**Background**

We supply machine builders and robot integrators, who fit our units into their own cells. Many of their cells have no compressed air. They need a small electric two-finger parallel gripper for picking and loading small parts, delivered ready to bolt to a light collaborative robot and plug in.

**Goals**

- The fingers move together, so that the part is centred. They open to 30 mm and close to 10 mm, each travelling 10 mm at 20 mm/s.
- Round parts of 18 to 24 mm diameter centre themselves.
- Grip force is 300 N in total, 150 N a finger, and can be set on the gripper in four steps from 75 N up.
- Payload is 1.3 kg, held for as long as the robot moves.
- Each jaw also takes a 200 N pull away from the robot.
- Two plain 24 V signals, open and close, command it.
- Users can add two standard 4 mm smooth-barrel proximity switches for the end positions.

**Constraints**

- Robot flange to fingertips: 190 mm at most. Beyond the first 15 mm from the flange, the section stays within 85 x 40 mm, with the cable unplugged.
- Mass of the set: 1.1 kg at most.
- Supply: 24 V DC, 2 A (48 W).
- The robot's flange takes two screws through 4 mm holes on a 43 mm bolt circle. Machine builders also bolt the gripper directly to their axes with M5 screws.
- The gripper has a four-pole M8 plug. The 0.5 m cable ends in an angled eight-pole M8 plug at the robot.
- Dry indoor use, IP30.
- 1,000 a year. This is a premium product: precision matters more than price, but waste does not sell.
- The maker is a precision machine shop. It has no budget for casting dies, and one fitter assembles each unit with hand tools and a small press.

**Design reasoning**

**What the brief asks of the mechanism**

The 300 N total at 20 mm/s is 6 W at the jaws. The fingers grip 154 mm from the gripper's mounting face. The drive acts on each jaw about 54.5 mm nearer the robot, so each guide carries 150 N x 54.5 mm = 8.2 Nm. That moment, more than the force itself, shapes the gripper.

**Getting 300 N from a small motor**

1. **Rack and pinion.** One pinion between two facing racks moves both jaws equally, and the rack forces on it cancel sideways. The alternative is a right- and left-hand screw. With a 2 mm lead it would turn at 600 rpm and need 300 N x 2 mm / (2π x 0.3) = 0.32 Nm. It could hold the part without power, but it lies across the motor's axis and needs a bevel pair. Its friction would also blur force control by motor current. I choose the racks, but the grip is then not assured when power fails, and a falling part can hurt someone.

2. **Motor.** The 18-tooth, module 0.6 pinion has a radius of 5.4 mm, so it needs 300 N x 5.4 mm = 1.62 Nm. A bought 24 V brushless motor, 30 mm across and 28 mm long, gives 26 mNm at 3,300 rpm. At 70% efficiency the ratio must be at least 89.

3. **Four spur stages.** Three stages would need about 4.5:1 each. With a 17-tooth pinion of module 0.5, the last wheel would be 39 mm across and fill the 40 mm limit. Three stages of 19:61 in module 0.4 and one of 17:47 in module 0.5 give 91.5:1, and no wheel exceeds 25.2 mm. All four share a 16 mm centre distance, so the train steps back and forth between two axes. Force is 0.026 x 91.5 x 0.7 / 0.0054 = 308 N.

4. **Gears and bearings.** Wheels and stepped pinions are 16MnCr5, hobbed and case-hardened. The stepped gears turn on bronze bushes. Two 698 ball bearings carry the output shaft. The last wheel's tooth load of about 147 N overhangs them and puts some 320 N on the nearer one.

**Keeping the fingers parallel**

5. **Jaws side by side.** In line, two runners with 10 mm of travel each could be only (85 - 20) / 2 = 32.5 mm long, even if the rails took the whole permitted width. Side by side they are 50 mm long in a 64 mm body.

6. **Crossed rollers.** A plain slide 50 mm long would answer 8.2 Nm with two forces of about 246 N. At a friction of 0.15 they would eat 74 N of each finger's 150 N. Each jaw therefore runs on two rows of thirteen 3 mm rollers, 6.8 mm apart, in bought cages. Two rows also resist the roll from the 200 N pull.

7. **Preload without matched grinding.** The front rail is screwed against its wall. Three M3 set screws push the back rail in until the rows close by 0.002 mm a roller. This is the fitter's one fine mechanical adjustment.

8. **The jaw's neck.** The head spans both runners but joins its own through a neck of 8 x 6.2 mm, which passes through the cover. Nominal bending is 150 N x 40 mm / (6.2 x 8² / 6) = 91 MPa. The inner root has a 2 mm radius and the outer one is drilled 1.6 mm. The neck is cased with the raceways; the threads stay soft.

9. **Fingers.** They are 6061 aluminium with a 116 degree notch. Two M5 screws and two centring sleeves hold each one, so users can make their own.

**A body that opens where the work is**

10. **Four housings.** In a single body the motor's floor would lie more than 50 mm down from either end. I split it into electronics, motor, gear and guide housings, milled from 7075. Four M3 x 50 screws tie the first three together; four M3 x 8 screws inside the gear room hold the guide. Dowels locate the seams. At 1,000 a year milling needs no dies.

11. **Stops, covers and end signals.** Hard 1.5 mm steel plates stop jaws and cages. Sheet covers of 0.5 mm close the channel. Each rack ends in flags that stand 1.5 mm out of the body at the end of stroke, 0.5 mm before an optional switch. A moulded acetal holder clamps the switches.

**Wiring and control**

12. **Nothing flexes.** The controller board lies under a lid in the mounting face. Three leads with their plugs already on pass through two windows in the wall behind it, and no wire crosses a moving joint. A rotary switch behind a small plug sets the force.

13. **Force limits.** The motor draws 0.51 A at rated torque. The bridge chops at 0.63 A whatever the software does, which keeps the grip under 390 N at 70% efficiency.

14. **The closing blow.** On a rigid part at full speed, the rotor's momentum lifts the total to an estimated 840 N for a moment. A slip clutch would add length and scatter, so teeth, key, seats and guide are sized for the blow; neck and bearing stay open. The controller's program, still to be written, therefore meets the part at a speed in proportion to the force setting. On the first grip after switch-on it closes the whole way at that speed. After that it runs at 20 mm/s at every setting, and slows down just before the place where it met the thickest part so far.

**Making**

- Housings, fingers, adapter: milled and anodised.
- Rails, jaws, racks: milled soft, cased locally, ground.
- Shaft and gears: turned, hobbed, hardened; bores and seats ground. Only the motor pinion is cut from pre-hardened bar instead.
- Stops, covers, lid: laser cut.
- Gear bushes: turned and reamed. Sensor holder: moulded. Boards: etched and assembled.
- Film, thermal pad, labels: cut on steel-rule dies.
- Bought: motor, bearings, roller cages, plugs, cable, pins, sleeves and fasteners.

**Assembly and service**

1. Pin and screw the racks to the jaws. Fit the rails, lay in the jaws, slide in the cages, then fit stops and covers. Set the preload and tighten the rails.
2. Build the output shaft into the gear housing and screw that to the guide with both jaws open.
3. Drop in the stepped gears, then add the motor and electronics housings.
4. Fit the board, plug in the leads in the open, and close the lid.
5. Calibrate the force; fit holder, labels and fingers.
6. On a robot, the adapter goes onto the gripper first. Its flange screws are reached along the gripper's faces.

For service, the gripper comes off the robot together with its adapter, whose M5 screws face the flange. With the adapter off, two lid screws expose the board and all its plugs.

**Check against the brief**

- Opening 30 to 10 mm, 10 mm a finger, coupled: met.
- Speed: met at full force, 20.4 mm/s at the motor's rated speed. At lower settings met only as far as the place where the controller slows down. From there on, and on the whole of the first grip after switch-on, missed: at 75 N it is about 5 mm/s. Users must grip their thickest part first, as any thicker one takes the full blow; this is to be tested with parts of mixed size. The buyer is still to be asked about both; a refusal means adding a slip clutch.
- Round parts of 18 to 24 mm: met; both notches hold about 16 to 26 mm.
- Force: 308 N at an assumed efficiency of 70%, a margin of under 3%. This and the accuracy of the four steps are to be tested.
- Payload: at a friction of 0.1, 2 x 150 N holds 30 N against 13 N of weight, met at full force and up to about 13 m/s² of acceleration. The hold is not assured once the 24 V is cut: missed. Before the gripper ships, its motor needs a spring-applied brake with a hand release, closed on every grip and tested with the 24 V cut. The model still lacks this brake. Motor temperature in a long hold is to be tested.
- Pull of 200 N: about 47 MPa in the neck, against some 600 MPa at yield: met there. The roller load is to be worked out and the guide tested.
- Two signals and two optional switches: met. The switches report open and closed, never "gripped".
- Length: 8 + 163.4 = 171.4 mm without the brake. This leaves 18.6 mm for it, to be checked once it is chosen.
- Section: 76.3 x 35.3 mm over plug, finger screws and label, within 85 x 40 mm: met. The mated cable socket is 51 mm long and stands out sideways.
- Mass: 970 g estimated without the brake. Whether it and the longer body stay within the remaining 130 g is to be checked; the set is to be weighed.
- Supply: 0.66 A at most, which leaves 1.34 A for the brake's coil: met. The board's 0.75 A fuse spares it only 0.09 A, so the coil must branch off ahead of it.
- Flange (two 4 mm holes on 43 mm), M5 mounting (two threads) and M8 plugs (four and eight poles): met.
- IP30: the widest opening is 2.3 mm with the jaws closed, against 2.5 mm. Met narrowly, if the tolerances of slot, stop and jaw add up to under 0.2 mm; there are no seals.
- Cost: not costed; quotes are to be gathered, the holder's mould included.
- One fitter, hand tools and a small press: to be proved on a first unit, above all the preload.
- Closing blow: the neck's roots may see 700 to 985 MPa, and the nearer bearing about 890 N. Both are estimates without the brake, whose disc adds to the rotor's momentum; they are to be worked out again and tested with it fitted. The bearing is already at its static rating of about 900 N, so it must grow or the closing slow down; the neck's fatigue life is to be worked out.
- Trapped fingers: ISO/TS 15066 allows a steady 140 N, and each jaw presses with 150 N, for a moment with some 420 N in the closing blow. A guard or a lower limit is to be settled with the buyer.

design.py (build123d, millimetres) builds the pieces and their assembly, and ends with product, the parts list, where each made piece names the folder of its shop programs. Its other words: bodies: what moves as one, the first standing still; joins: how the copies of a body hold; joints: a tree, each at 0 in the pose drawn; stops: copies that meet at the end of a range; couples: gears, screws, belts and cables; cables: drawn only; order: each copy with the way it comes from, and how far; show: about six seconds of the product at work; beside: lies by the product; planet: wheels on a carrier; part_of: the larger machine; yearly: how many are made in a year; spec: the ratings, loads, sizes and flows of such a product; drives: what moves each axis; tools: tool points with their payload. Part 1 of 2:

FILE: design.py
"""Electric two-finger parallel gripper, size 64, with its cobot adapter and cable.

The gripper's Z runs from the mounting face to the fingertips, X along the stroke, +Y to the label side.
"""
from math import acos, cos, degrees, pi, radians, sin, sqrt, tan

from build123d import *


# Body
WIDTH, THICK = 64, 35
CORNER, EDGE = 0.8, 0.3  # chamfers along the body; at seams and as lead-ins
ROOT_R = 0.5  # loaded inside corners of hardened pieces
ELECTRONICS_L, MOTOR_HOUSING_L, GEAR_HOUSING_L, GUIDE_L = 39, 22.7, 24, 29
STROKE = 10

# Fasteners
PITCH = {2: 0.4, 2.5: 0.45, 3: 0.5, 5: 0.8, 6: 0.75, 8: 1}  # M6 and M8 are fine threads
CLEAR = {2: 2.4, 2.5: 2.9, 3: 3.4, 5: 5.5}
COUNTERBORE = {2: 4.3, 2.5: 5, 3: 6, 5: 10}
CAP_HEAD = {2: (3.8, 1.5), 2.5: (4.5, 2), 3: (5.5, 2.5), 5: (8.5, 4)}  # ISO 4762: head, key
SMALL_SINK, SMALL_THREAD, M3_THREAD = 2.7, 4.8, 6.5  # depths: M2.5 counterbore, M2 and M2.5 threads, M3 thread
DOWEL_D, DOWEL_L, DOWEL_IN, DOWEL_ROOM = 2, 8, 4.5, 4  # driven 4.5 deep, 4 of room in the mate
DOWEL_SLOT = 0.6  # the second dowel of a pair has so much room along the line between them
SLEEVE_D, SLEEVE_BORE, SLEEVE_L, SLEEVE_IN, SLEEVE_ROOM = 8, 5.3, 4, 1.5, 2.6  # centring sleeves in 8 H7 seats
REAM_STOCK, REAM_RUN = 0.1, 0.6
TIE_HOLES = [(x, y) for x in (-27.5, 27.5) for y in (-13, 13)]
TIE_SINK = 17
# At each end of the motor housing one dowel enters a hole and one a slot. Both lie on one side: turned round, a housing stands off and takes no screws.
DOWEL_X, DOWEL_Y = 23.5, 14.5  # in the solid corners, 1.5 d from every edge
CAP_DOWELS, PLATE_DOWELS = [(-DOWEL_X, -DOWEL_Y), (DOWEL_X, -DOWEL_Y)], [(-DOWEL_X, DOWEL_Y), (DOWEL_X, DOWEL_Y)]

# Electronics housing
MOUNT_HOLES, MOUNT_THREAD = [(-26, 0), (26, 0)], 11  # M5, as far apart as the adapter's screws
ROOM_W, ROOM_H, ROOM_R, WEB_TO = 42, 31, 6, 26  # a room on each side of a web: the board's and the motor's
BAY_W, BAY_H, BAY_R = 58, 17, 3.5
WINDOW_W, WINDOW_H, WINDOW_R = 8, 23, 3.5  # at each end of the web, for the leads with their plugs and for the sockets' pins
WINDOW_X = (ROOM_W - WINDOW_W) / 2
LID_T, LID_PLAY, LID_SINK, SUNK_HEAD_D, POST_L, POST_AF, POST_STUD = 2.5, 0.25, 0.4, 6.72, 17, 5.5, 6  # the lid lies in the mounting face on two posts
PAD_AT, PAD_W, PAD_H, PAD_R, PAD_T, PAD_SINK = (-6, 0), 9, 12, 3, 2, 1.35
PAD_ROOM = (PAD_W + 1, PAD_H + 1, PAD_R + 0.5)
PLUG_Z, SWITCH_Z = 33, 43.6
# Seen on the plug's face, pins 1 (24 V) and 3 (ground) are the wide pair, left and right; 2 (open) and 4 (close) stand above them.
PLUG_PINS = [(-1.7, -0.5), (-1.1, 1.45), (1.7, -0.5), (1.1, 1.45)]  # pins 1 to 4 of the M8 plug, IEC 61076-2-104
PLUG_WALL, PLUG_HOLE_D, PLUG_FLANGE, PLUG_FLANGE_T, PLUG_TAIL = (WIDTH - BAY_W) / 2, 8.1, 10, 2, 7
PLUG_NUT_AF, PLUG_NUT_T = 10, 1.5
BAY_FLOOR = PLUG_Z - PLUG_FLANGE / 2 - 0.1  # keeps the plug's square flange from turning
LABEL_W, LABEL_H, LABEL_R, LABEL_T, LABEL_Z = 53, 30, 1.5, 0.25, 19.5

# Boards
BOARD_W, BOARD_H, BOARD_R, BOARD_T, FILM_T = 39, 30, 4, 1.6, 0.25
BOARD_SCREW, BOARD_HOLES = 3, [(-3, -11), (-3, 11)]
PH_PITCH, PH_W, PH_H, PH_FLOOR, PH_MATED = 2, 4.5, 6, 1.5, 8  # JST PH, 2 A a contact
SOCKET_X, PIN_SLOT_L, PIN_SLOT_W = 16.3, 20, 3.6
SOCKETS = {8: (-SOCKET_X, 0), 4: (SOCKET_X, 4.5), 3: (SOCKET_X, -5.5)}  # motor, supply, force switch
SWITCH_BOARD_W, SWITCH_BOARD_H, SWITCH_BOARD_T = 20, 9.6, 2
SLOT_X, SLOT_PLAY = 22, 0.3
SWITCH_WIRES = [(-6.5, y) for y in (-2.5, 0, 2.5)]
POWER_WIRE_D, SIGNAL_WIRE_D, WIRE_BEND = 1, 0.8, 3  # 0.14 and 0.08 mm2
WIRE_X = (BOARD_W + ROOM_W) / 4  # the leads pass between the board's ends and the wall
CROSSING_X = WIRE_X - 2 * POWER_WIRE_D  # where the wires of pins 3 and 4 pass behind those of pins 1 and 2

# Motor and its housing
MOTOR_D, MOTOR_L, MOTOR_SHAFT_D, MOTOR_FLAT, PILOT_D, PILOT_L = 30, 28, 4, 1.5, 12, 1.5
MOTOR_HOLES = [(11 * cos(radians(a)), 11 * sin(radians(a))) for a in (0, 120, 240)]
MOTOR_THREAD, MOTOR_WALL, TERMINAL_X, TERMINAL_W, TERMINAL_H, TERMINAL_PITCH = 6, 2, -8, 3, 1.4, 1.5
MAGNET_D, MAGNET_L, AIR_GAP = 14, 16, 0.3
MOTOR_ROOM_D, MOTOR_PLATE, MOTOR_BAY_DEPTH, MOTOR_BAY_R = 31, 6, 12, 5.5
BADGE_W, BADGE_H, BADGE_T, BADGE_PLAY, BADGE_Z = 43, 11, 0.5, 0.25, 50.6

# Reducer: three stages of 19:61 and one of 17:47 on one centre distance
FINE_M, PINION_TEETH, WHEEL_TEETH = 0.4, 19, 61
LAST_M, LAST_PINION_TEETH, OUTPUT_TEETH = 0.5, 17, 47
RACK_M, DRIVE_TEETH = 0.6, 18
BACKLASH = 0.03
CENTRES = FINE_M * (PINION_TEETH + WHEEL_TEETH) / 2
STAGE_RATIO, LAST_RATIO = WHEEL_TEETH / PINION_TEETH, OUTPUT_TEETH / LAST_PINION_TEETH
DRIVE_R = RACK_M * DRIVE_TEETH / 2
PIN_D, PIN_L, PIN_ROOM, RUNNING, PRESS, SLIP, BOND_LINE = 3, 26, 3, 0.03, 0.02, 0.02, 0.04
HUB_D, WHEEL_T, LAST_HUB_D, THIRD_WHEEL_T, SHIM_T, END_PLAY = 6.2, 2.5, 7, 3.5, 0.5, 0.1
# The wheel's press closes a bush's seat by 0.014 at most. The bush slips in afterwards and is bonded, so its reamed bore keeps 0.02 to 0.04 of play on the m6 pin.
BUSH_D, BUSH_PLAY, BUSH_EDGE, WASHER_D = 4.5, 0.04, 0.2, 6
PINION_FACE, PINION_HUB, LAST_FACE, LAST_HUB, MOTOR_FACE = 5, 2.6, 7.4, 3.6, 5
STAGE_BUSH_L, LAST_BUSH_L = PINION_HUB + PINION_FACE - ROOT_R, LAST_HUB + LAST_FACE - ROOT_R
OUTPUT_FACE, OUTPUT_HUB_D, OUTPUT_HUB = 5, 12.5, 1
KEY_W, KEY_L, KEY_SINK, KEYWAY_TO = 2, 6, 1.2, 5  # DIN 6885 for an 8 mm shaft
SHAFT_D, BEARING_D, BEARING_W, RING_D, BEARING_GRIP = 8, 19, 6, 11.5, 0.009  # bearing 698 on an m5 seat, in an H7 bore
COLLAR_D, COLLAR_L, DRIVE_FACE = 9.2, 1, 6.6
WHEEL_CLIP, GEAR_CLIP, CLIP_PLAY = (6, 12, 0.7), (2.3, 6, 0.6), 0.05  # DIN 6799: groove, outside, thickness
SHAFT_LAND, JOURNAL_L, GEAR_CLIP_Z = 1.8, 9.7, -PINION_FACE - PINION_HUB - SHIM_T - END_PLAY

# Gear housing
GEAR_FLOOR, GEAR_ROOM_R, GEAR_ROOM_X = 3.5, 13.25, 13
SPIGOT_D, SHOULDER_D, SHOULDER_T = 22, 16.5, 1
SPIGOT_ROOM = SHOULDER_T + 2 * BEARING_W + END_PLAY - GEAR_FLOOR
SPIGOT_L = SPIGOT_ROOM - 2 * END_PLAY
FLOOR_HOLES = [(x, y) for x in (-19, 19) for y in (-7.5, 7.5)]
CLOCK_DOWEL = (0, -15.2)

# Guide housing
CROSS_D, CROSS_X, CROSS_Z = 4.5, (-26, 26), 5.3
FACE_HOLE_X, FACE_HOLE_Z, FACE_THREAD = (-15, -5, 5, 15), 7.7, 4.5
POCKETS, POCKET_W, POCKET_L, POCKET_R, POCKET_PITCH, POCKET_BLEND, NOSE = 4, 10.7, 16, 3.5, 15.4, 1, 2
POCKET_DEPTH = 2  # the back has the same pockets and holes
CHANNEL_W, CHANNEL_FLOOR = 28, 16.5  # the rails stand on its floor
TROUGH_L, TROUGH_R, TROUGH_FLOOR = 58, 3.2, 10.7  # one for each rack

# Crossed roller guide: each jaw runs on two rows, between a side rail and the centre rail. Heights are from the channel's floor
# A roller bears on 1.9 of its length: 1400 MPa at 150 N a finger, 2000 at the closing peak, 3000 if one finger takes all of that.
ROLLER_D, ROLLER_L, ROLLER_PITCH, ROLLERS, PRELOAD = 3, 2.8, 3.5, 13, 0.002
JAW_Y, ROW_SPAN, ROW_H, ROW_GAP, RELIEF_W = 6.4, 6.8, 8.3, 0.6, 1
INNER_ROW, OUTER_ROW, TROUGH_W = JAW_Y - ROW_SPAN / 2, JAW_Y + ROW_SPAN / 2, ROW_SPAN + ROW_GAP
RACE = ROLLER_D - PRELOAD  # between the flanks on which a roller runs, once the preload is set
VEE = RACE / sqrt(2)  # from a row's centre to the root of its 90 degree groove
FLARE, FLARE_OUT = 0.5, 0.6  # the lead-in at each end of a groove: a cone so much deeper than the root, so far outside the end
PRELOAD_X, PRELOAD_ROOM, PRELOAD_SCREW_L = (-POCKET_PITCH, 0, POCKET_PITCH), 0.2, 3  # M3 set screws in the back wall's ribs push the back rail in
COVER_T, COVER_R, COVER_HOLE_D, STOP_T, STOP_R, SHEET_PLAY = 0.5, 0.5, 2.6, 1.5, 0.5, 0.2
SHEET_GAP = 0.4  # between cut sheet and what moves past it
RAIL_L, RAIL_H = WIDTH - 2 * (COVER_T + STOP_T), GUIDE_L - CHANNEL_FLOOR - COVER_T
CENTRE_RAIL_W, BRIDGE_L, BRIDGE_H = 2 * INNER_ROW - ROW_GAP, 14, 1.2  # it bridges the pinion
RAIL_HOLE_Y, SIDE_SCREW_X, CENTRE_SCREW_X, RAIL_SINK, RAIL_SCREW_L = 12, (-20.5, -10, 10, 20.5), (-20.5, -14.5, 14.5, 20.5), 4.5, 16
RAIL_SCREWS = [(x, y) for y, xs in ((RAIL_HOLE_Y, SIDE_SCREW_X), (0, CENTRE_SCREW_X), (-RAIL_HOLE_Y, SIDE_SCREW_X)) for x in xs]
END_SCREW_Y, END_SCREW_H = (-RAIL_HOLE_Y, 0, RAIL_HOLE_Y), 2.8
CAGE_FLOAT = STROKE / 4 + 0.3  # from the middle to each stop
CAGE_L, CAGE_CORE, CAGE_H, CAGE_T, CAGE_PLAY = RAIL_L - 2 * CAGE_FLOAT, 2.6, 5.8, 0.4, 0.1
SHEET_W, STOP_H = CHANNEL_W - 2 * SHEET_PLAY, 9.8

# Base jaw and rack; X is from the middle of the runner
RUNNER_L, RUNNER_H, RUNNER_W = RAIL_L - STROKE, 10.1, ROW_SPAN - ROW_GAP
RACK_L, RACK_W, RACK_H, RACK_LIFT, RACK_BAY, RACK_R, RACK_GAPS = 44.6, 6.6, 7, 0.3, 25, 2.25, 11  # a piece of its own, so that the hob runs out
RACK_SCREWS = [(x, JAW_Y) for x in (-19, 19)]
RACK_DOWELS = [(x, JAW_Y) for x in (-14, 14)]  # one in a hole and one in a slot, as hardening moves their pitch
JAW_FOOT = TROUGH_FLOOR + RACK_LIFT + RACK_H - CHANNEL_FLOOR  # above the channel's floor
JAW_ROW_H = ROW_H - JAW_FOOT
# Each end of a rack is a switching flag. At the end of its stroke it stands out of the body, 0.5 before the face of a proximity switch.
FLAG_OUT, FLAG_W, FLAG_T, FLAG_TAPER = 1.5, 5, 1, (20.5, 24)
FLAG_END = (WIDTH - STROKE) / 2 + FLAG_OUT
FLAG_NOTCH_W, FLAG_NOTCH_H = FLAG_W + 2 * SHEET_GAP, JAW_FOOT + SHEET_GAP  # under 2.5 high (IP30)
OPENING, HEAD_T, HEAD_OUT, HEAD_GAP = 30, 10, 17, 0.3
HEAD_W, FINGER_SCREW_Y = 24, (-6.5, 6.5)
NECK_L, NECK_GAP, LIP = 8, 0.5, 1.2  # with the jaws closed, neck and lip leave only 2.3 of the cover's slot open (IP30)
NECK_R, NECK_SIDE_R, NECK_RELIEF_D = 2, 1, 1.6  # the neck's roots: inner, at its sides, and the drilled outer one
NECK_SLOT_L, NECK_SLOT_W = OPENING / 2 + NECK_L + NECK_GAP, RUNNER_W + 4 * SHEET_GAP  # clears the neck's roots
HEAD_X = (OPENING - STROKE) / 2
JAW_H = GUIDE_L - CHANNEL_FLOOR - JAW_FOOT + HEAD_OUT
HEAD_FROM = JAW_H - HEAD_OUT + HEAD_GAP
UNDERCUT = HEAD_FROM - RUNNER_H  # between runner and head, where the cover passes
NECK_RELIEF_X, NECK_RELIEF_H = HEAD_X + NECK_L + NECK_RELIEF_D / 2, HEAD_FROM - NECK_RELIEF_D / 2

# Finger; X is from its gripping face, Z from its root
FINGER_Z, FINGER_L, FINGER_T, FINGER_SCREW_Z = 116.3, 47.1, 17, 8.7
STEP_Z, THROAT, GRIP_Z, NOTCH_Z, NOTCH_DEPTH, NOTCH_ANGLE = 15.8, 3.2, 28.6, 38, 4.4, 116
TIP_FLAT, BEVEL_ANGLE, FINGER_R = 4.5, 26, 2.75
STEP_RELIEF, STEP_LAND, ROOT_EDGE = 0.4, 3.3, 0.5
FINGER_SCREW_L = 16

# Sensor holder
HOLDER_L, HOLDER_H, HOLDER_Z, DRAFT = 12, 5.7, 81.5, 1
HOLDER_W, SENSOR_D, SENSOR_GRIP, SENSOR_Y = 20, 4, 0.25, (-JAW_Y, JAW_Y)  # the front switch reads "open", the back one "closed", neither "gripped"
GROOVE_DEPTH, GROOVE_FROM = 1.5, 4  # the switches (smooth barrel, 4 x 27 to 30) lie in grooves, their faces level with the channel's floor
PEG_D, PEG_L, PEG_AT, PEG_HOLE_D, PEG_HOLE_L = 3, 1.2, 4.2, 3.2, 2

# Adapter
DISC_D, WING_H, WING_CORNER, FLANGE_HOLE_D, FLANGE_HOLES = 54, 34, 2, 4, [(0, -21.5), (0, 21.5)]
ADAPTER_T, ADAPTER_SINK, ADAPTER_BOSS, ADAPTER_SCREW_L = 8, 5.4, 2.4, 12  # the heads lie below the face that seats on the robot

ADAPTER_AT = (-0.7, 90)
CABLE_D, MARKER_D, MARKER_L = 5.6, 6, 23.5
GLAND_D, SOCKET_AT, SOCKET_HEADING = 16.4, (-93.3, -104.4), -76.5
BOOT_D, BOOT_L, ELBOW_AT, ELBOW_HEADING, ELBOW_LEAN, ELBOW_H = 10, 24, (90.9, -142.7), 79, 6, 6
INSERT_D, INSERT_L = 6.2, 8
CHEEK_L, CHEEK_H, CHEEK_ANGLE = 11, 2.5, 83
SOCKET_FLATS = [(10.8, 5, 14), (49.5, 2, 12)]  # for spanners: from, length, across
KNURL_DEPTH = 0.08
MARKERS = [((-94.1, -41.5), 80.5), ((101, -57.4), -85.5)]
CABLE_BOW = [((-82.9, -6.3), 62), ((-70.4, 12.1), 50), ((-37.7, 37.8), 28), ((0, 48.8), 2), ((35.7, 42.2), -21), ((72.4, 18.2), -46), ((93, -15.2), -70)]

# Stations along the gripper
MOTOR_HOUSING_Z = ELECTRONICS_L
GEAR_HOUSING_Z = MOTOR_HOUSING_Z + MOTOR_HOUSING_L
GUIDE_Z = GEAR_HOUSING_Z + GEAR_HOUSING_L
BOARD_FACE = LID_SINK + LID_T + POST_L  # the board's parts look toward the lid
BOARD_Z = BOARD_FACE + BOARD_T
WEB_FROM = BOARD_Z + FILM_T
SWITCH_BOARD_Z = MOTOR_HOUSING_Z + SLOT_PLAY + SWITCH_BOARD_H / 2
MOTOR_Z = GEAR_HOUSING_Z - MOTOR_PLATE
FLOOR_Z = GUIDE_Z - GEAR_FLOOR
BEARING_Z = FLOOR_Z + SHOULDER_T
OUTPUT_WHEEL_Z = BEARING_Z - SHIM_T - OUTPUT_HUB - OUTPUT_FACE
SHAFT_Z = OUTPUT_WHEEL_Z - SHAFT_LAND  # the shoulder above the journal
THIRD_Z = FLOOR_Z - SHIM_T - END_PLAY - LAST_FACE  # each stepped gear: where wheel and pinion meet
SECOND_Z = SHAFT_Z - PINION_FACE
FIRST_Z = THIRD_Z - LAST_HUB - SHIM_T - 2 * END_PLAY - PINION_FACE
MOTOR_TIP_Z = FIRST_Z
CHANNEL_Z = GUIDE_Z + CHANNEL_FLOOR
JAW_Z = CHANNEL_Z + JAW_FOOT
SEAT_FROM, SEAT_TO = BEARING_Z - SHAFT_Z, BEARING_Z + 2 * BEARING_W - SHAFT_Z
SHAFT_L = SEAT_TO + COLLAR_L + DRIVE_FACE
JAW_SCREW_H = FINGER_Z + FINGER_SCREW_Z - JAW_Z

ON_BASE = (Align.CENTER, Align.CENTER, Align.MIN)
HANGING = (Align.CENTER, Align.CENTER, Align.MAX)


# Features that several pieces share

def half_section(*points):
    """A sketch of (radius, z) corners, to revolve about Z."""
    with BuildSketch(Plane.XZ) as sketch:
        Polygon(*points, align=None)
    return sketch.sketch


def facing(normal, points):
    """Places for holes in a face that looks along normal."""
    return Locations(*[Plane(origin=p, z_dir=normal).location for p in points])


def level(points, z):
    return [(x, y, z) for x, y in points]


class Seat(BasePartObject):
    """A reamed or bored seat with a lead-in."""

    def __init__(self, d, depth, lead=EDGE):
        with BuildPart() as cutter:
            revolve(half_section((0, 0), (d / 2 + lead, 0), (d / 2, -lead), (d / 2, -depth), (0, -depth)), Axis.Z)
        super().__init__(cutter.part, mode=Mode.SUBTRACT)


def core_depth(d, thread):
    return thread + 2 * PITCH[d]


class TappedHole(BasePartObject):
    """A blind thread, with its core hole running on below."""

    def __init__(self, d, depth):
        with BuildPart() as cutter:
            Cylinder(d / 2, depth, align=HANGING)
            Cylinder((d - PITCH[d]) / 2, core_depth(d, depth), align=HANGING)
        super().__init__(cutter.part, mode=Mode.SUBTRACT)


class PinHole(BasePartObject):
    """A blind reamed hole with a lead-in, its drilled hole running on below."""

    def __init__(self, d, depth):
        with BuildPart() as cutter:
            Cylinder(d / 2, depth, align=HANGING)
            Cylinder((d - REAM_STOCK) / 2, depth + REAM_RUN, align=HANGING)
            Cone(d / 2, d / 2 + EDGE, EDGE, align=HANGING)
        super().__init__(cutter.part, mode=Mode.SUBTRACT)


class PinSlot(BasePartObject):
    """A blind slot along X with a lead-in. Its flanks clock the piece on a dowel; its length takes up the scatter of the dowels' pitch."""

    def __init__(self, d, depth):
        with BuildPart() as cutter:
            with BuildSketch():
                SlotCenterToCenter(DOWEL_SLOT, d + SLIP + 2 * EDGE)
            extrude(amount=-EDGE, taper=45)
            with BuildSketch():
                SlotCenterToCenter(DOWEL_SLOT, d + SLIP)
            extrude(amount=-depth)
        super().__init__(cutter.part, mode=Mode.SUBTRACT)


def body_outline():
    with BuildSketch() as sketch:
        Rectangle(WIDTH, THICK)
        chamfer(sketch.vertices(), CORNER)
    return sketch.sketch


def end_edges(builder, axis=Axis.Z):
    groups = builder.edges().group_by(axis)
    return groups[0] + groups[-1]


def tip_d(module, teeth):
    return module * (teeth + 2)


def gear_outline(module, teeth):
    """Involute spur teeth of 20 degrees, one of them on +X."""
    pitch_r, angle = module * teeth / 2, radians(20)
    base_r, root_r, tip_r = pitch_r * cos(angle), pitch_r - 1.25 * module, pitch_r + module
    start_r = max(base_r, root_r)

    def flank(r, tooth, side):
        roll = acos(min(base_r / r, 1))
        half = (pi * module / 2 - BACKLASH) / (2 * pitch_r) + tan(angle) - angle - tan(roll) + roll
        turn = 2 * pi * tooth / teeth + side * half
        return r * cos(turn), r * sin(turn)

    edges = []
    for k in range(teeth):
        for side in (-1, 1):
            edges.append(Edge.make_three_point_arc(*[flank(r, k, side) for r in (start_r, pitch_r, tip_r)]))
            if start_r > root_r:
                edges.append(Edge.make_line(flank(root_r, k, side), flank(start_r, k, side)))
        edges.append(Edge.make_line(flank(tip_r, k, -1), flank(tip_r, k, 1)))
        edges.append(Edge.make_line(flank(root_r, k, 1), flank(root_r, k + 1, -1)))
    with BuildSketch() as sketch:
        make_face(edges)
    return sketch.sketch


class Raceway(BasePartObject):
    """A 90 degree groove along X for the roller row at y, z, with a relief at its root and a lead-in at each end. The steel lies on that side of the row."""

    def __init__(self, length, y, z, side):
        with BuildPart() as cutter:
            with BuildSketch(Plane.YZ):
                with Locations((y, z)):
                    Rectangle(RACE, RACE, rotation=45)
                    Rectangle(2 * VEE, RELIEF_W)
            extrude(amount=length, both=True)
            with facing((0, side, 0), [(end * (length / 2 + FLARE_OUT), y, z) for end in (-1, 1)]):
                Cone(VEE + FLARE, 0, VEE + FLARE, align=ON_BASE)
        super().__init__(cutter.part, mode=Mode.SUBTRACT)


class SwitchGrooves(BasePartObject):
    """The beds of the two proximity switches in the body's right side, from start on toward the jaws."""

    def __init__(self, start):
        with BuildPart() as cutter:
            with Locations(*[(WIDTH / 2 - GROOVE_DEPTH + SENSOR_D / 2, y, start) for y in SENSOR_Y]):
                Cylinder(SENSOR_D / 2, GUIDE_L, align=ON_BASE)
                Sphere(SENSOR_D / 2)
        super().__init__(cutter.part, mode=Mode.SUBTRACT)


# Housings

def make_electronics_housing():
    """The board lies on the web and is wired from the mounting face, after the body is screwed together."""
    with BuildPart() as housing:
        extrude(body_outline(), ELECTRONICS_L)
        chamfer(end_edges(housing), EDGE)
        with BuildSketch(Plane.XY.offset(WEB_TO)):
            RectangleRounded(ROOM_W, ROOM_H, ROOM_R)
        with BuildSketch(Plane.XY.offset(BAY_FLOOR)):
            RectangleRounded(BAY_W, BAY_H, BAY_R)
        extrude(amount=ELECTRONICS_L, mode=Mode.SUBTRACT)
        with BuildSketch():
            RectangleRounded(ROOM_W, ROOM_H, ROOM_R)
        extrude(amount=WEB_FROM, mode=Mode.SUBTRACT)
        with BuildSketch(Plane.XY.offset(WEB_FROM)):
            with GridLocations(2 * WINDOW_X, 0, 2, 1):
                RectangleRounded(WINDOW_W, WINDOW_H, WINDOW_R)
        extrude(amount=WEB_TO - WEB_FROM, mode=Mode.SUBTRACT)
        with BuildSketch(Plane.XY.offset(WEB_FROM)):
            with Locations(PAD_AT):
                RectangleRounded(*PAD_ROOM)
        extrude(amount=PAD_SINK, mode=Mode.SUBTRACT)
        with facing((0, 0, -1), level(MOUNT_HOLES, 0)):
            TappedHole(5, MOUNT_THREAD)
            Seat(SLEEVE_D, SLEEVE_ROOM)
        with facing((0, 0, -1), level(TIE_HOLES, 0)):
            CounterBoreHole(CLEAR[3] / 2, COUNTERBORE[3] / 2, TIE_SINK)
        with Locations(*BOARD_HOLES):
            Hole(BOARD_SCREW / 2)
        with Locations((*CAP_DOWELS[0], ELECTRONICS_L)):
            PinHole(DOWEL_D, DOWEL_ROOM)
        with Locations((*CAP_DOWELS[1], ELECTRONICS_L)):
            PinSlot(DOWEL_D, DOWEL_ROOM)
        with facing((1, 0, 0), [(WIDTH / 2, 0, PLUG_Z)]):
            Hole(PLUG_HOLE_D / 2, 2 * PLUG_WALL)
    return housing.part


def make_electronics_lid():
    with BuildPart() as lid:
        with BuildSketch():
            RectangleRounded(ROOM_W - 2 * LID_PLAY, ROOM_H - 2 * LID_PLAY, ROOM_R - LID_PLAY)
        extrude(amount=LID_T)
        with Locations(*level(BOARD_HOLES, LID_T)):
            CounterSinkHole(CLEAR[BOARD_SCREW] / 2, SUNK_HEAD_D / 2, counter_sink_angle=90)
    return lid.part


def make_motor_housing():
    """Its floor is the motor and gear plate."""
    with BuildPart() as housing:
        extrude(body_outline(), MOTOR_HOUSING_L)
        chamfer(end_edges(housing), EDGE)
        with facing((0, 0, -1), [(0, 0, 0)]):
            CounterBoreHole(PILOT_D / 2, MOTOR_ROOM_D / 2, MOTOR_HOUSING_L - MOTOR_PLATE)
        with facing((0, 0, -1), [(0, 0, MOTOR_HOUSING_L - MOTOR_PLATE)]):
            Seat(PILOT_D, MOTOR_PLATE)
        with BuildSketch():
            RectangleRounded(BAY_W, BAY_H, MOTOR_BAY_R)
        extrude(amount=MOTOR_BAY_DEPTH, mode=Mode.SUBTRACT)
        with BuildSketch():
            with Locations((SLOT_X, 0)):
                SlotCenterToCenter(SWITCH_BOARD_W, SWITCH_BOARD_T + SLOT_PLAY, rotation=90)
        extrude(amount=SWITCH_BOARD_H + SLOT_PLAY, mode=Mode.SUBTRACT)
        with Locations(*TIE_HOLES):
            Hole(CLEAR[3] / 2)
        with Locations(*level(MOTOR_HOLES, MOTOR_HOUSING_L)):
            CounterBoreHole(CLEAR[2.5] / 2, COUNTERBORE[2.5] / 2, SMALL_SINK)
        with Locations((-CENTRES, 0, MOTOR_HOUSING_L)):
            PinHole(PIN_D, PIN_ROOM)
        with Locations((*PLATE_DOWELS[0], MOTOR_HOUSING_L)):
            PinHole(DOWEL_D, DOWEL_ROOM)
        with Locations((*PLATE_DOWELS[1], MOTOR_HOUSING_L)):
            PinSlot(DOWEL_D, DOWEL_ROOM)
        with facing((0, 0, -1), level(CAP_DOWELS, 0)):
            PinHole(DOWEL_D, DOWEL_IN)
        with facing((1, 0, 0), [(WIDTH / 2, 0, SWITCH_Z - MOTOR_HOUSING_Z)]):
            Hole(6 / 2, WIDTH - BAY_W)  # M6 x 0.75, the way to the force switch
        with BuildSketch(Plane.XZ.offset(-THICK / 2)):
            with Locations((0, BADGE_Z - MOTOR_HOUSING_Z)):
                SlotOverall(BADGE_W + 2 * BADGE_PLAY, BADGE_H + 2 * BADGE_PLAY)
        extrude(amount=BADGE_T, mode=Mode.SUBTRACT)
    return housing.part


def gear_room():
    with BuildSketch() as sketch:
        with Locations(((GEAR_ROOM_X - CENTRES) / 2, 0)):
            SlotCenterToCenter(GEAR_ROOM_X + CENTRES, 2 * GEAR_ROOM_R)
    return sketch.sketch


def make_gear_housing():
    with BuildPart() as housing:
        extrude(body_outline(), GEAR_HOUSING_L)
        chamfer(end_edges(housing), EDGE)
        with Locations((0, 0, GEAR_HOUSING_L)):
            Cylinder((SPIGOT_D - RUNNING) / 2, SPIGOT_L, align=ON_BASE)
        chamfer(housing.edges().group_by(Axis.Z)[-1], EDGE)
        extrude(gear_room(), GEAR_HOUSING_L - GEAR_FLOOR, mode=Mode.SUBTRACT)
        Hole(SHOULDER_D / 2)
        with Locations((0, 0, GEAR_HOUSING_L + SPIGOT_L)):
            Seat(BEARING_D, SPIGOT_L + GEAR_FLOOR - SHOULDER_T)
        with Locations(*FLOOR_HOLES):
            Hole(CLEAR[3] / 2)
        with Locations((-CENTRES, 0, GEAR_HOUSING_L)):
            Seat(PIN_D - PRESS, GEAR_FLOOR)
        with Locations((*CLOCK_DOWEL, GEAR_HOUSING_L)):
            PinHole(DOWEL_D, DOWEL_ROOM)
        with facing((0, 0, -1), level(TIE_HOLES, 0)):
            TappedHole(3, M3_THREAD)
        with facing((0, 0, -1), level(PLATE_DOWELS, 0)):
            PinHole(DOWEL_D, DOWEL_IN)
        with facing((1, 0, 0), [(WIDTH / 2, 0, HOLDER_Z - GEAR_HOUSING_Z)]):
            TappedHole(2.5, M3_THREAD)
        with facing((1, 0, 0), [(WIDTH / 2, 0, HOLDER_Z - PEG_AT - GEAR_HOUSING_Z)]):
            Hole(PEG_HOLE_D / 2, PEG_HOLE_L)
        SwitchGrooves(GROOVE_FROM)
    return housing.part


def side_pocket():
    with BuildPart() as pocket:
        with BuildSketch(Plane.XZ):
            RectangleRounded(POCKET_W, 2 * POCKET_L, POCKET_R)
        extrude(amount=POCKET_DEPTH, both=True)
        fillet(end_edges(pocket, Axis.Y), POCKET_BLEND)
    return pocket.part


def make_guide_housing():
    """The channel's front wall is the guide's datum; its back wall stands off the back rail and carries the preload screws."""
    with BuildPart() as housing:
        extrude(body_outline(), GUIDE_L)
        chamfer(housing.edges().group_by(Axis.Z)[0], EDGE)
        with BuildSketch(Plane.YZ):
            with Locations((-PRELOAD_ROOM / 2, GUIDE_L)):
                Rectangle(CHANNEL_W + PRELOAD_ROOM, 2 * (GUIDE_L - CHANNEL_FLOOR))
            with Locations((0, GUIDE_L)), GridLocations(THICK, 0, 2, 1):
                RegularPolygon(NOSE, 4)
        extrude(amount=WIDTH, both=True, mode=Mode.SUBTRACT)
        with BuildSketch(Plane.XY.offset(TROUGH_FLOOR)):
            with GridLocations(0, 2 * JAW_Y, 1, 2):
                RectangleRounded(TROUGH_L, TROUGH_W, TROUGH_R)
        extrude(amount=GUIDE_L, mode=Mode.SUBTRACT)
        for side in (-1, 1):
            with Locations((0, side * THICK / 2, GUIDE_L)), GridLocations(POCKET_PITCH, 0, POCKETS, 1):
                add(side_pocket(), mode=Mode.SUBTRACT)
            with facing((0, side, 0), [(x, side * THICK / 2, FACE_HOLE_Z) for x in FACE_HOLE_X]):
                TappedHole(3, FACE_THREAD)
        with facing((0, -1, 0), [(x, -THICK / 2, CHANNEL_FLOOR + ROW_H) for x in PRELOAD_X]):
            Hole(3 / 2, (THICK - CHANNEL_W) / 2)
        with facing((0, 0, -1), level(RAIL_SCREWS, 0)):
            CounterBoreHole(CLEAR[2] / 2, COUNTERBORE[2] / 2, RAIL_SINK)
        with facing((0, 1, 0), [(x, THICK / 2, CROSS_Z) for x in CROSS_X]):
            Hole(CROSS_D / 2)
        Hole(SHOULDER_D / 2)
        with facing((0, 0, -1), [(0, 0, 0)]):
            Seat(SPIGOT_D, SPIGOT_ROOM)
        with facing((0, 0, -1), level(FLOOR_HOLES, 0)):
            TappedHole(3, M3_THREAD)
        with facing((0, 0, -1), [(*CLOCK_DOWEL, 0)]):
            PinHole(DOWEL_D, DOWEL_IN)
        SwitchGrooves(-SENSOR_D)
    return housing.part


# Guide and jaws

def make_guide_rail():
    with BuildPart() as rail:
        back, face = CHANNEL_W / 2, OUTER_ROW + ROW_GAP / 2
        with BuildSketch(Plane.YZ):
            Polygon((face, 0), (back - EDGE, 0), (back, EDGE), (back, RAIL_H), (face, RAIL_H), align=None)
        extrude(amount=RAIL_L / 2, both=True)
        Raceway(RAIL_L, OUTER_ROW, ROW_H, 1)
        with facing((0, 0, -1), [(x, RAIL_HOLE_Y, 0) for x in SIDE_SCREW_X]):
            TappedHole(2, SMALL_THREAD)
        for side in (-1, 1):
            with facing((side, 0, 0), [(side * RAIL_L / 2, RAIL_HOLE_Y, END_SCREW_H)]):
                TappedHole(2, SMALL_THREAD)
    return rail.part


def make_centre_rail():
    with BuildPart() as rail:
        Box(RAIL_L, CENTRE_RAIL_W, RAIL_H, align=ON_BASE)
        Box(BRIDGE_L, CENTRE_RAIL_W, BRIDGE_H, align=ON_BASE, mode=Mode.SUBTRACT)
        with facing((0, 0, -1), [(x, 0, 0) for x in CENTRE_SCREW_X]):
            TappedHole(2, SMALL_THREAD)
        for side in (-1, 1):
            Raceway(RAIL_L, side * INNER_ROW, ROW_H, -side)
            with facing((side, 0, 0), [(side * RAIL_L / 2, 0, END_SCREW_H)]):
                TappedHole(2, SMALL_THREAD)
    return rail.part


def make_base_jaw():
    """A runner with a raceway in each flank, and a head across both runners for the finger."""
    with BuildPart() as jaw:
        Box(RUNNER_L, HEAD_W, RUNNER_H, align=ON_BASE)
        with Locations((HEAD_X + HEAD_T / 2, 0)):
            Box(HEAD_T, HEAD_W, JAW_H, align=ON_BASE)
        chamfer(jaw.edges().group_by(Axis.Z)[-1], EDGE)
        fillet(jaw.edges().sort_by_distance((HEAD_X, 0, RUNNER_H))[0], NECK_R)
        with BuildSketch(Plane.YZ):  # room for the rails on both sides of the runner
            with Locations((JAW_Y, 0)), GridLocations(RUNNER_W + HEAD_W, 0, 2, 1):
                RectangleRounded(HEAD_W, 2 * HEAD_FROM, NECK_SIDE_R)
        extrude(amount=RUNNER_L, both=True, mode=Mode.SUBTRACT)
        with BuildSketch(Plane.XZ):
            with Locations((NECK_RELIEF_X, NECK_RELIEF_H)):
                Circle(NECK_RELIEF_D / 2)
            with Locations((NECK_RELIEF_X, RUNNER_H)):
                Rectangle(HEAD_T, UNDERCUT, align=(Align.MIN, Align.MIN))
        extrude(amount=HEAD_W, both=True, mode=Mode.SUBTRACT)
        with Locations(((RUNNER_L + LIP) / 2, JAW_Y, RUNNER_H)):
            Box(LIP, RUNNER_W, LIP, align=HANGING)
        Raceway(RUNNER_L, INNER_ROW, JAW_ROW_H, 1)
        Raceway(RUNNER_L, OUTER_ROW, JAW_ROW_H, -1)
        with facing((1, 0, 0), [(HEAD_X + HEAD_T, y, JAW_SCREW_H) for y in FINGER_SCREW_Y]):
            Hole(5 / 2, HEAD_T)
            Seat(SLEEVE_D, SLEEVE_ROOM)
        with facing((0, 0, -1), level(RACK_SCREWS, 0)):
            TappedHole(2.5, SMALL_THREAD)
        with facing((0, 0, -1), level(RACK_DOWELS, 0)):
            PinHole(DOWEL_D, DOWEL_IN)
    return jaw.part


def rack_outline():
    quarter = [(FLAG_TAPER[0], RACK_W / 2), (FLAG_TAPER[1], FLAG_W / 2), (FLAG_END, FLAG_W / 2)]
    half = [(x, -y) for x, y in quarter] + quarter[::-1]
    with BuildSketch() as sketch:
        with Locations((0, JAW_Y)):
            Polygon(*half, *[(-x, -y) for x, y in half], align=None)
        RectangleRounded(RACK_BAY, 2 * (DRIVE_R - RACK_M), RACK_R, mode=Mode.SUBTRACT)
    return sketch.sketch


def make_rack():
    """With a switching flag at each end."""
    half_gap, slope = (pi * RACK_M / 2 + BACKLASH) / 2, tan(radians(20))
    with BuildPart() as rack:
        extrude(rack_outline(), RACK_H)
        with Locations((0, JAW_Y)), GridLocations(RACK_L + STROKE, 0, 2, 1):
            Box(STROKE, RACK_W, RACK_H - FLAG_T, align=ON_BASE, mode=Mode.SUBTRACT)
        with BuildSketch():
            with Locations((0, DRIVE_R)), GridLocations(pi * RACK_M, 0, RACK_GAPS, 1):
                Trapezoid(2 * (half_gap + 1.25 * RACK_M * slope), 2.5 * RACK_M, 70)
        extrude(amount=RACK_H, mode=Mode.SUBTRACT)
        with facing((0, 0, -1), level(RACK_SCREWS, 0)):
            CounterBoreHole(CLEAR[2.5] / 2, COUNTERBORE[2.5] / 2, SMALL_SINK)
        with Locations((*RACK_DOWELS[0], RACK_H)):
            PinHole(DOWEL_D, DOWEL_ROOM)
        with BuildSketch(Plane.XY.offset(RACK_H)):
            with Locations(RACK_DOWELS[1]):
                SlotCenterToCenter(DOWEL_SLOT, DOWEL_D + SLIP)
        extrude(amount=-DOWEL_ROOM, mode=Mode.SUBTRACT)
    return rack.part


def make_end_stop():
    """Stops both jaws and the cages, and lets the flags through. X lies across the channel, Y rises from its floor."""
    with BuildPart() as stop:
        with BuildSketch():
            with Locations((0, SHEET_PLAY + STOP_H / 2)):
                RectangleRounded(SHEET_W, STOP_H, STOP_R)
            with GridLocations(2 * JAW_Y, 0, 2, 1):
                RectangleRounded(FLAG_NOTCH_W, 2 * FLAG_NOTCH_H, STOP_R, mode=Mode.SUBTRACT)
            with Locations((0, END_SCREW_H)):
                Circle(CLEAR[2] / 2, mode=Mode.SUBTRACT)
                with GridLocations(SHEET_W, 0, 2, 1):
                    SlotCenterToCenter(SHEET_W - 2 * RAIL_HOLE_Y, CLEAR[2], mode=Mode.SUBTRACT)
        extrude(amount=STOP_T)
    return stop.part


def make_gap_cover():
    """Closes half of the channel and one of its ends; the jaw's neck runs in its slot."""
    with BuildPart() as cover:
        end, top = WIDTH / 2, RAIL_H + COVER_T
        with BuildSketch(Plane.XZ) as section:
            Polygon((SHEET_PLAY, top), (SHEET_PLAY, RAIL_H), (end - COVER_T, RAIL_H), (end - COVER_T, SHEET_PLAY), (end, SHEET_PLAY), (end, top), align=None)
            fillet(section.vertices().sort_by_distance((end - COVER_T, RAIL_H))[0], COVER_R)
            fillet(section.vertices().sort_by_distance((end, top))[0], COVER_R + COVER_T)
        extrude(amount=SHEET_W / 2, both=True)
        with Locations((0, JAW_Y, RAIL_H)):
            Box(2 * NECK_SLOT_L, NECK_SLOT_W, COVER_T, align=ON_BASE, mode=Mode.SUBTRACT)
        with Locations((end, 0)), GridLocations(0, 2 * JAW_Y, 1, 2):
            Box(2 * COVER_T, FLAG_NOTCH_W, FLAG_NOTCH_H, align=ON_BASE, mode=Mode.SUBTRACT)
        with BuildSketch(Plane.YZ.offset(end)):  # wide, so that the cover is set down on the rails before it is screwed tight
            with Locations((0, END_SCREW_H)):
                Circle(COVER_HOLE_D / 2)
                with GridLocations(SHEET_W, 0, 2, 1):
                    SlotCenterToCenter(SHEET_W - 2 * RAIL_HOLE_Y, COVER_HOLE_D)
        extrude(amount=-COVER_T, mode=Mode.SUBTRACT)
    return cover.part


def finger_outline():
    mouth = NOTCH_DEPTH * tan(radians(NOTCH_ANGLE / 2))
    heel = FINGER_L - (FINGER_T - TIP_FLAT) * tan(radians(BEVEL_ANGLE))
    with BuildSketch(Plane.XZ) as sketch:
        Polygon((HEAD_T, 0), (FINGER_T, 0), (FINGER_T, heel), (TIP_FLAT, FINGER_L), (0, FINGER_L), (0, NOTCH_Z + mouth), (NOTCH_DEPTH, NOTCH_Z),
                (0, NOTCH_Z - mouth), (0, GRIP_Z), (THROAT, GRIP_Z), (THROAT, STEP_Z), (HEAD_T, STEP_Z), align=None)
        chamfer(sketch.vertices().group_by(Axis.Y)[0], ROOT_EDGE)
        fillet([sketch.vertices().sort_by_distance(p)[0] for p in ((FINGER_T, heel), (NOTCH_DEPTH, NOTCH_Z), (THROAT, GRIP_Z))], FINGER_R)
    return sketch.sketch


def make_finger():
    with BuildPart() as finger:
        extrude(finger_outline(), HEAD_W / 2, both=True)
        with Locations((0, 0, STEP_Z)):
            Box(2 * (HEAD_T - STEP_LAND), HEAD_W, STEP_RELIEF, align=ON_BASE, mode=Mode.SUBTRACT)
        with facing((-1, 0, 0), [(HEAD_T, y, FINGER_SCREW_Z) for y in FINGER_SCREW_Y]):
            Hole(CLEAR[5] / 2)
            Seat(SLEEVE_D, SLEEVE_IN)
    return finger.part


# Reducer

def make_output_shaft():
    """Journal for the second stepped gear, keyed wheel seat, bearing seat and the racks' pinion."""
    journal, seat, shaft = PIN_D / 2, (SHAFT_D - SLIP) / 2, (SHAFT_D + BEARING_GRIP) / 2
    with BuildPart() as part:
        revolve(half_section((0, -JOURNAL_L), (journal - 0.2, -JOURNAL_L), (journal, 0.2 - JOURNAL_L), (journal, 0), (seat - EDGE, 0), (seat, EDGE),
                             (seat, SEAT_FROM), (shaft, SEAT_FROM), (shaft, SEAT_TO), (COLLAR_D / 2, SEAT_TO), (COLLAR_D / 2, SHAFT_L), (0, SHAFT_L)), Axis.Z)
        fillet(part.edges().filter_by(GeomType.CIRCLE).filter_by_position(Axis.Z, -EDGE / 2, EDGE / 2).sort_by(SortBy.RADIUS)[0], ROOT_R)
        with BuildSketch(Plane.XY.offset(SHAFT_L - DRIVE_FACE)):
            add(gear_outline(RACK_M, DRIVE_TEETH))
        extrude(amount=DRIVE_FACE)
        for (groove, _, thick), z in ((WHEEL_CLIP, SHAFT_LAND), (GEAR_CLIP, GEAR_CLIP_Z)):
            with BuildSketch(Plane.XY.offset(z)):
                Circle(SHAFT_D)
                Circle(groove / 2, mode=Mode.SUBTRACT)
            extrude(amount=-thick - CLIP_PLAY, mode=Mode.SUBTRACT)
        with BuildSketch(Plane.YZ.offset(SHAFT_D / 2 - KEY_SINK)):
            SlotCenterToCenter(2 * (SHAFT_LAND + KEY_L), KEY_W, rotation=90)
        extrude(amount=KEY_W, mode=Mode.SUBTRACT)
    return part.part


def make_output_wheel():
    with BuildPart() as wheel:
        extrude(gear_outline(LAST_M, OUTPUT_TEETH), OUTPUT_FACE)
        Cylinder(OUTPUT_HUB_D / 2, OUTPUT_FACE + OUTPUT_HUB, align=ON_BASE)
        with Locations((0, 0, OUTPUT_FACE + OUTPUT_HUB)):
            Seat(SHAFT_D, OUTPUT_FACE + OUTPUT_HUB)
        Box(KEYWAY_TO, KEY_W, OUTPUT_FACE + OUTPUT_HUB, align=(Align.MIN, Align.CENTER, Align.MIN), mode=Mode.SUBTRACT)
    return wheel.part


def pressed_wheel(bore, face):
    with BuildPart() as wheel:
        extrude(gear_outline(FINE_M, WHEEL_TEETH), face)
        with Locations((0, 0, face)):
            Seat(bore, face)
    return wheel.part


def make_stage_wheel():
    return pressed_wheel(HUB_D, WHEEL_T)


def make_third_wheel():
    """Wider and on a larger seat, which at its loosest holds four times the rated 0.62 Nm."""
    return pressed_wheel(LAST_HUB_D, THIRD_WHEEL_T)


def make_motor_pinion():
    with BuildPart() as pinion:
        extrude(gear_outline(FINE_M, PINION_TEETH), MOTOR_FACE)
        with BuildSketch():
            Circle(MOTOR_SHAFT_D / 2 + BOND_LINE)
            with Locations((MOTOR_FLAT + BOND_LINE, 0)):
                Rectangle(MOTOR_SHAFT_D, MOTOR_SHAFT_D, align=(Align.MIN, Align.CENTER), mode=Mode.SUBTRACT)
        extrude(amount=MOTOR_FACE, mode=Mode.SUBTRACT)
        with Locations((0, 0, MOTOR_FACE)):
            CounterSinkHole(MOTOR_FLAT, MOTOR_SHAFT_D / 2 + EDGE, counter_sink_angle=90)
    return pinion.part


def hub_pinion(module, teeth, face, hub_d, hub):
    """Teeth above z = 0; below it the hub onto which a wheel is pressed. The bush goes in from the hub's end."""
    with BuildPart() as pinion:
        Cylinder((hub_d + PRESS) / 2, hub, align=HANGING)
        chamfer(pinion.edges().group_by(Axis.Z)[0], EDGE)
        extrude(gear_outline(module, teeth), face)
        with facing((0, 0, -1), [(0, 0, -hub)]):
            Seat(BUSH_D, face + hub, BUSH_EDGE)
    return pinion.part


def make_stage_pinion():
    return hub_pinion(FINE_M, PINION_TEETH, PINION_FACE, HUB_D, PINION_HUB)


def make_last_pinion():
    return hub_pinion(LAST_M, LAST_PINION_TEETH, LAST_FACE, LAST_HUB_D, LAST_HUB)


def flanged_bush(length):
    """Its flange, below z = 0, stops on the pinion's hub and is the gear's thrust face. Its other end stays clear of the output shaft's fillet."""
    with BuildPart() as bush:
        Cylinder((BUSH_D - BUSH_PLAY) / 2, length, align=ON_BASE)
        chamfer(bush.edges().group_by(Axis.Z)[-1], BUSH_EDGE)
        Cylinder(WASHER_D / 2, SHIM_T, align=HANGING)
        with Locations((0, 0, length)):
            Seat(PIN_D + RUNNING, length + SHIM_T, BUSH_EDGE)
    return bush.part


def make_stage_bush():
    return flanged_bush(STAGE_BUSH_L)


def make_last_bush():
    return flanged_bush(LAST_BUSH_L)


# Boards and fittings

def board_outline():
    with BuildSketch() as sketch:
        RectangleRounded(BOARD_W, BOARD_H, BOARD_R)
        with Locations(*BOARD_HOLES):
            Circle(CLEAR[BOARD_SCREW] / 2, mode=Mode.SUBTRACT)
    return sketch.sketch


def make_controller_board():
    with BuildPart() as board:
        extrude(board_outline(), BOARD_T)
    return board.part


def make_switch_board():
    with BuildPart() as board:
        Box(SWITCH_BOARD_W, SWITCH_BOARD_H, SWITCH_BOARD_T, align=ON_BASE)
    return board.part


def make_insulating_film():
    with BuildPart() as film:
        with BuildSketch():
            add(board_outline())
            with GridLocations(2 * SOCKET_X, 0, 2, 1):
                SlotOverall(PIN_SLOT_L, PIN_SLOT_W, rotation=90, mode=Mode.SUBTRACT)
            with Locations(PAD_AT):
                RectangleRounded(*PAD_ROOM, mode=Mode.SUBTRACT)
        extrude(amount=FILM_T)
    return film.part


def make_thermal_pad():
    """Drawn at its free thickness: the board squeezes it by 20%."""
    with BuildPart() as pad:
        with BuildSketch():
            RectangleRounded(PAD_W, PAD_H, PAD_R)
        extrude(amount=PAD_T)
    return pad.part


def make_badge():
    with BuildPart() as badge:
        with BuildSketch():
            SlotOverall(BADGE_W, BADGE_H)
        extrude(amount=BADGE_T)
    return badge.part


def make_type_label():
    with BuildPart() as label:
        with BuildSketch():
            RectangleRounded(LABEL_W, LABEL_H, LABEL_R)
        extrude(amount=LABEL_T)
    return label.part


def sensor_channels():
    with BuildSketch(Plane.YZ) as sketch:
        with Locations(*[(y, 0) for y in SENSOR_Y]):
            Trapezoid(SENSOR_D + 0.2, SENSOR_D - GROOVE_DEPTH - SENSOR_GRIP, 90 - 2 * DRAFT, align=(Align.CENTER, Align.MIN))
        fillet(sketch.vertices().group_by(Axis.Y)[-1], 1.8)
    return sketch.sketch


def holder_block():
    with BuildPart() as block:
        with BuildSketch():
            RectangleRounded(HOLDER_L, HOLDER_W, 1)
        extrude(amount=HOLDER_H, taper=DRAFT)
        fillet(block.edges().group_by(Axis.Z)[-1], 0.6)
    return block.part


def make_sensor_holder():
    """Clamps two optional 4 mm proximity switches into the body's grooves."""
    with BuildPart() as holder:
        add(holder_block())
        extrude(sensor_channels(), HOLDER_L, both=True, mode=Mode.SUBTRACT)
        with BuildSketch(Plane.XY.offset(HOLDER_H)):
            RectangleRounded(HOLDER_L - 2.5, COUNTERBORE[2.5], 0.8)  # sinks the screw's head and cores out the rib
        extrude(amount=-SMALL_SINK, mode=Mode.SUBTRACT)
        Hole(CLEAR[2.5] / 2)
        with Locations((PEG_AT, 0)):
            Cylinder(PEG_D / 2, PEG_L, align=HANGING)
        chamfer(holder.edges().group_by(Axis.Z)[0], EDGE)
    return holder.part


def adapter_outline():
    with BuildSketch() as sketch:
        Rectangle(WIDTH, WING_H)
        chamfer(sketch.vertices(), WING_CORNER)
        Circle(DISC_D / 2)
        fillet(sketch.vertices().filter_by(lambda v: abs(v.X) < DISC_D / 2), 2.1)  # the cutter's radius
    return sketch.sketch

def make_adapter():
    with BuildPart() as adapter:
        extrude(adapter_outline(), ADAPTER_T)
        chamfer(end_edges(adapter), EDGE)
        with Locations(*MOUNT_HOLES):  # centring bosses for the gripper's 8 H7 seats
            Cylinder((SLEEVE_D - RUNNING) / 2, ADAPTER_BOSS, align=HANGING)
        chamfer(adapter.edges().group_by(Axis.Z)[0], EDGE)
        with Locations(*FLANGE_HOLES):
            Hole(FLANGE_HOLE_D / 2)
        with Locations(*level(MOUNT_HOLES, ADAPTER_T)):
            CounterBoreHole(CLEAR[5] / 2, COUNTERBORE[5] / 2, ADAPTER_SINK)
    return adapter.part


# Bought units

def make_motor_stator():
    with BuildPart() as stator:
        Cylinder(MOTOR_D / 2, MOTOR_L, align=HANGING)
        chamfer(end_edges(stator), 0.5)
        Cylinder((PILOT_D - SLIP) / 2, PILOT_L, align=ON_BASE)
        with Locations((TERMINAL_X, 0, -MOTOR_L)):
            Box(TERMINAL_W, 9 * TERMINAL_PITCH, TERMINAL_H, align=HANGING)
        with Locations((0, 0, PILOT_L)):
            Cylinder((MOTOR_SHAFT_D + RUNNING) / 2, PILOT_L + MOTOR_L - MOTOR_WALL + END_PLAY, align=HANGING, mode=Mode.SUBTRACT)
        with Locations((0, 0, -MOTOR_L / 2)):
            Cylinder(MAGNET_D / 2 + AIR_GAP, MAGNET_L + 2 * END_PLAY, mode=Mode.SUBTRACT)
        with Locations(*MOTOR_HOLES):
            Hole(2.5 / 2, MOTOR_THREAD)
    return stator.part


def make_motor_rotor():
    with BuildPart() as rotor:
        with Locations((0, 0, MOTOR_WALL - MOTOR_L)):
            Cylinder(MOTOR_SHAFT_D / 2, MOTOR_L - MOTOR_WALL + MOTOR_TIP_Z - MOTOR_Z, align=ON_BASE)
        chamfer(end_edges(rotor), EDGE)
        with Locations((0, 0, -MOTOR_L / 2)):
            Cylinder(MAGNET_D / 2, MAGNET_L)
        with Locations((MOTOR_FLAT, 0, MOTOR_TIP_Z - MOTOR_Z)):
            Box(MOTOR_SHAFT_D, MOTOR_SHAFT_D, MOTOR_FACE, align=(Align.MIN, Align.CENTER, Align.MAX), mode=Mode.SUBTRACT)
    return rotor.part


def make_panel_plug():
    """M8 x 1 to IEC 61076-2-104. It is pushed out through the wall from inside, with its lead and plug already on."""
    with BuildPart() as plug:
        revolve(half_section((0, -PLUG_TAIL), (3, -PLUG_TAIL), (3, -PLUG_WALL), (4, -PLUG_WALL),
                             (4, 6.2), (3.4, 6.7), (3.4, 9), (3.1, 9.3), (2.7, 9.3), (2.7, 2.5), (0, 2.5)), Axis.Z)
        with Locations((0, 0, -PLUG_WALL)):
            Box(PLUG_FLANGE, PLUG_FLANGE, PLUG_FLANGE_T, align=HANGING)
        with Locations(*level(PLUG_PINS, 2.5)):
            Cylinder(0.5, 6, align=ON_BASE)
    return plug.part


def make_plug_nut():
    with BuildPart() as nut:
        with BuildSketch():
            RegularPolygon(PLUG_NUT_AF / 2, 6, major_radius=False, rotation=30)
            Circle(0.55 * PLUG_NUT_AF, mode=Mode.INTERSECT)
        extrude(amount=PLUG_NUT_T)
        Hole(8 / 2)
    return nut.part


def roller_seats():
    """The rollers of one cage, crossed in turn."""
    return [Pos(ROLLER_PITCH * (k - (ROLLERS - 1) / 2), 0, 0) * Rot(45 * (-1) ** k, 0, 0) for k in range(ROLLERS)]


def make_roller_cage():
    """A square core that lies in the grooves, with two wings in the gap. Each slanted pocket closes round its roller and over the rims of both ends."""
    with BuildPart() as cage:
        with BuildSketch(Plane.YZ):
            Rectangle(CAGE_CORE, CAGE_CORE, rotation=45)
            Rectangle(CAGE_T, CAGE_H)
        extrude(amount=CAGE_L / 2, both=True)
        with Locations(*roller_seats()):
            Cylinder((ROLLER_D + CAGE_PLAY) / 2, ROLLER_L + CAGE_PLAY, mode=Mode.SUBTRACT)
    return cage.part


def make_blanking_plug():
    with BuildPart() as plug:
        revolve(half_section((0, -3), (2.6, -3), (3, -2.6), (3, 0), (4, 0), (4, 0.8), (3.3, 1.4), (0, 1.4)), Axis.Z)
        with Locations((0, 0, 1.4)):
            Box(8, 1, 0.8, align=HANGING, mode=Mode.SUBTRACT)
    return plug.part


def ph_mouth(ways):
    """The keyed section in which a JST PH plug meets its header."""
    with BuildSketch() as sketch:
        Rectangle(PH_W - 1, PH_PITCH * ways + 0.9)
        with Locations((0.5, 0)):
            Rectangle(PH_W - 1, PH_PITCH * (ways - 1) - 1)
    return sketch.sketch


def make_header(ways):
    with BuildPart() as header:
        Box(PH_W, PH_PITCH * ways + 1.9, PH_H, align=ON_BASE)
        with BuildSketch(Plane.XY.offset(PH_FLOOR)):
            add(ph_mouth(ways))
        extrude(amount=PH_H, mode=Mode.SUBTRACT)
    return header.part


def make_lead_plug(ways):
    with BuildPart() as plug:
        with BuildSketch(Plane.XY.offset(PH_FLOOR)):
            add(ph_mouth(ways))
        extrude(amount=PH_MATED - PH_FLOOR)
        with Locations((0, 0, PH_MATED)):
            Box(PH_W, PH_PITCH * ways + 1.8, 1, align=HANGING)
    return plug.part


def make_cable_socket():
    """Straight shielded M8 socket: gland nut, body with spanner flats, knurled grip and coupling nut."""
    with BuildPart() as socket:
        revolve(half_section((0, 0), (GLAND_D / 2, 0), (GLAND_D / 2, 10.5), (7.8, 10.8), (7.8, 15.8), (6.7, 15.8), (6.7, 22.8), (6, 24), (6, 33.5), (6.7, 33.8),
                             (6.7, 43.2), (5, 43.2), (5, 43.8), (6.7, 43.8), (6.7, 50.7), (6, 51.4), (4, 51.4), (4, 45), (2.6, 45), (2.6, 51), (0, 51)), Axis.Z)
        fillet(socket.edges().group_by(Axis.Z)[0], 3.5)
        for z, length, r in ((4, 6, GLAND_D / 2), (34.2, 4.3, 6.7), (44.3, 5.2, 6.7)):
            with BuildSketch(Plane.XY.offset(z)):
                with PolarLocations(2 * r - KNURL_DEPTH, 24, start_angle=7.5):
                    Circle(r)
            extrude(amount=length, mode=Mode.SUBTRACT)
        for z, length, across in SOCKET_FLATS:
            with BuildSketch(Plane.XY.offset(z)):
                Circle(GLAND_D)
                RegularPolygon(across / 2, 6, major_radius=False, rotation=15, mode=Mode.SUBTRACT)
            extrude(amount=length, mode=Mode.SUBTRACT)
        with Locations(*level(PLUG_PINS, 51)):
            Hole(0.5, 5.5)
    return socket.part


def make_elbow_boot():
    """The overmoulded body of the angled plug: the cable enters along X, the contacts point along Z."""
    with BuildPart() as boot:
        with Locations((0, 0, ELBOW_H)):
            Cylinder(BOOT_D / 2, ELBOW_H + BOOT_D / 2, align=HANGING)
        fillet(boot.edges().group_by(Axis.Z)[0], 4)
        with BuildSketch(Plane.YZ):
            Circle(4.4)
        extrude(amount=BOOT_L, taper=0.7)
        with BuildSketch():  # cheeks that blend the head into the cable's sleeve
            with Locations((CHEEK_L / 2, 0)):
                Trapezoid(BOOT_D - EDGE, CHEEK_L, CHEEK_ANGLE, rotation=-90)
        extrude(amount=-CHEEK_H)
        Cylinder(INSERT_D / 2, ELBOW_H + INSERT_L, align=ON_BASE)
    return boot.part


def make_elbow_coupling():
    """Its M8 coupling screw."""
    with BuildPart() as coupling:
        revolve(half_section((INSERT_D / 2, 0), (5.2, 0), (5.2, 6), (4, 6), (4, 11.5), (INSERT_D / 2, 11.5)), Axis.Z)
        fillet(coupling.edges().filter_by(GeomType.CIRCLE).group_by(SortBy.RADIUS)[-1], 0.6)
    return coupling.part


# Standard parts

def make_ring(bore, outside, length, edge=0.0):
    with BuildPart() as ring:
        Cylinder(outside / 2, length, align=ON_BASE)
        if edge:
            chamfer(end_edges(ring), edge)
        Hole(bore / 2)
    return ring.part


def make_pin(d, length):
    with BuildPart() as pin:
        Cylinder(d / 2, length, align=ON_BASE)
        chamfer(end_edges(pin), d / 10)
    return pin.part


def make_roller():
    with BuildPart() as roller:
        Cylinder(ROLLER_D / 2, ROLLER_L)
    return roller.part


def make_key():
    with BuildPart() as key:
        with BuildSketch(Plane.YZ):
            Rectangle(KEY_W, KEY_L)
        extrude(amount=KEY_W)
    return key.part
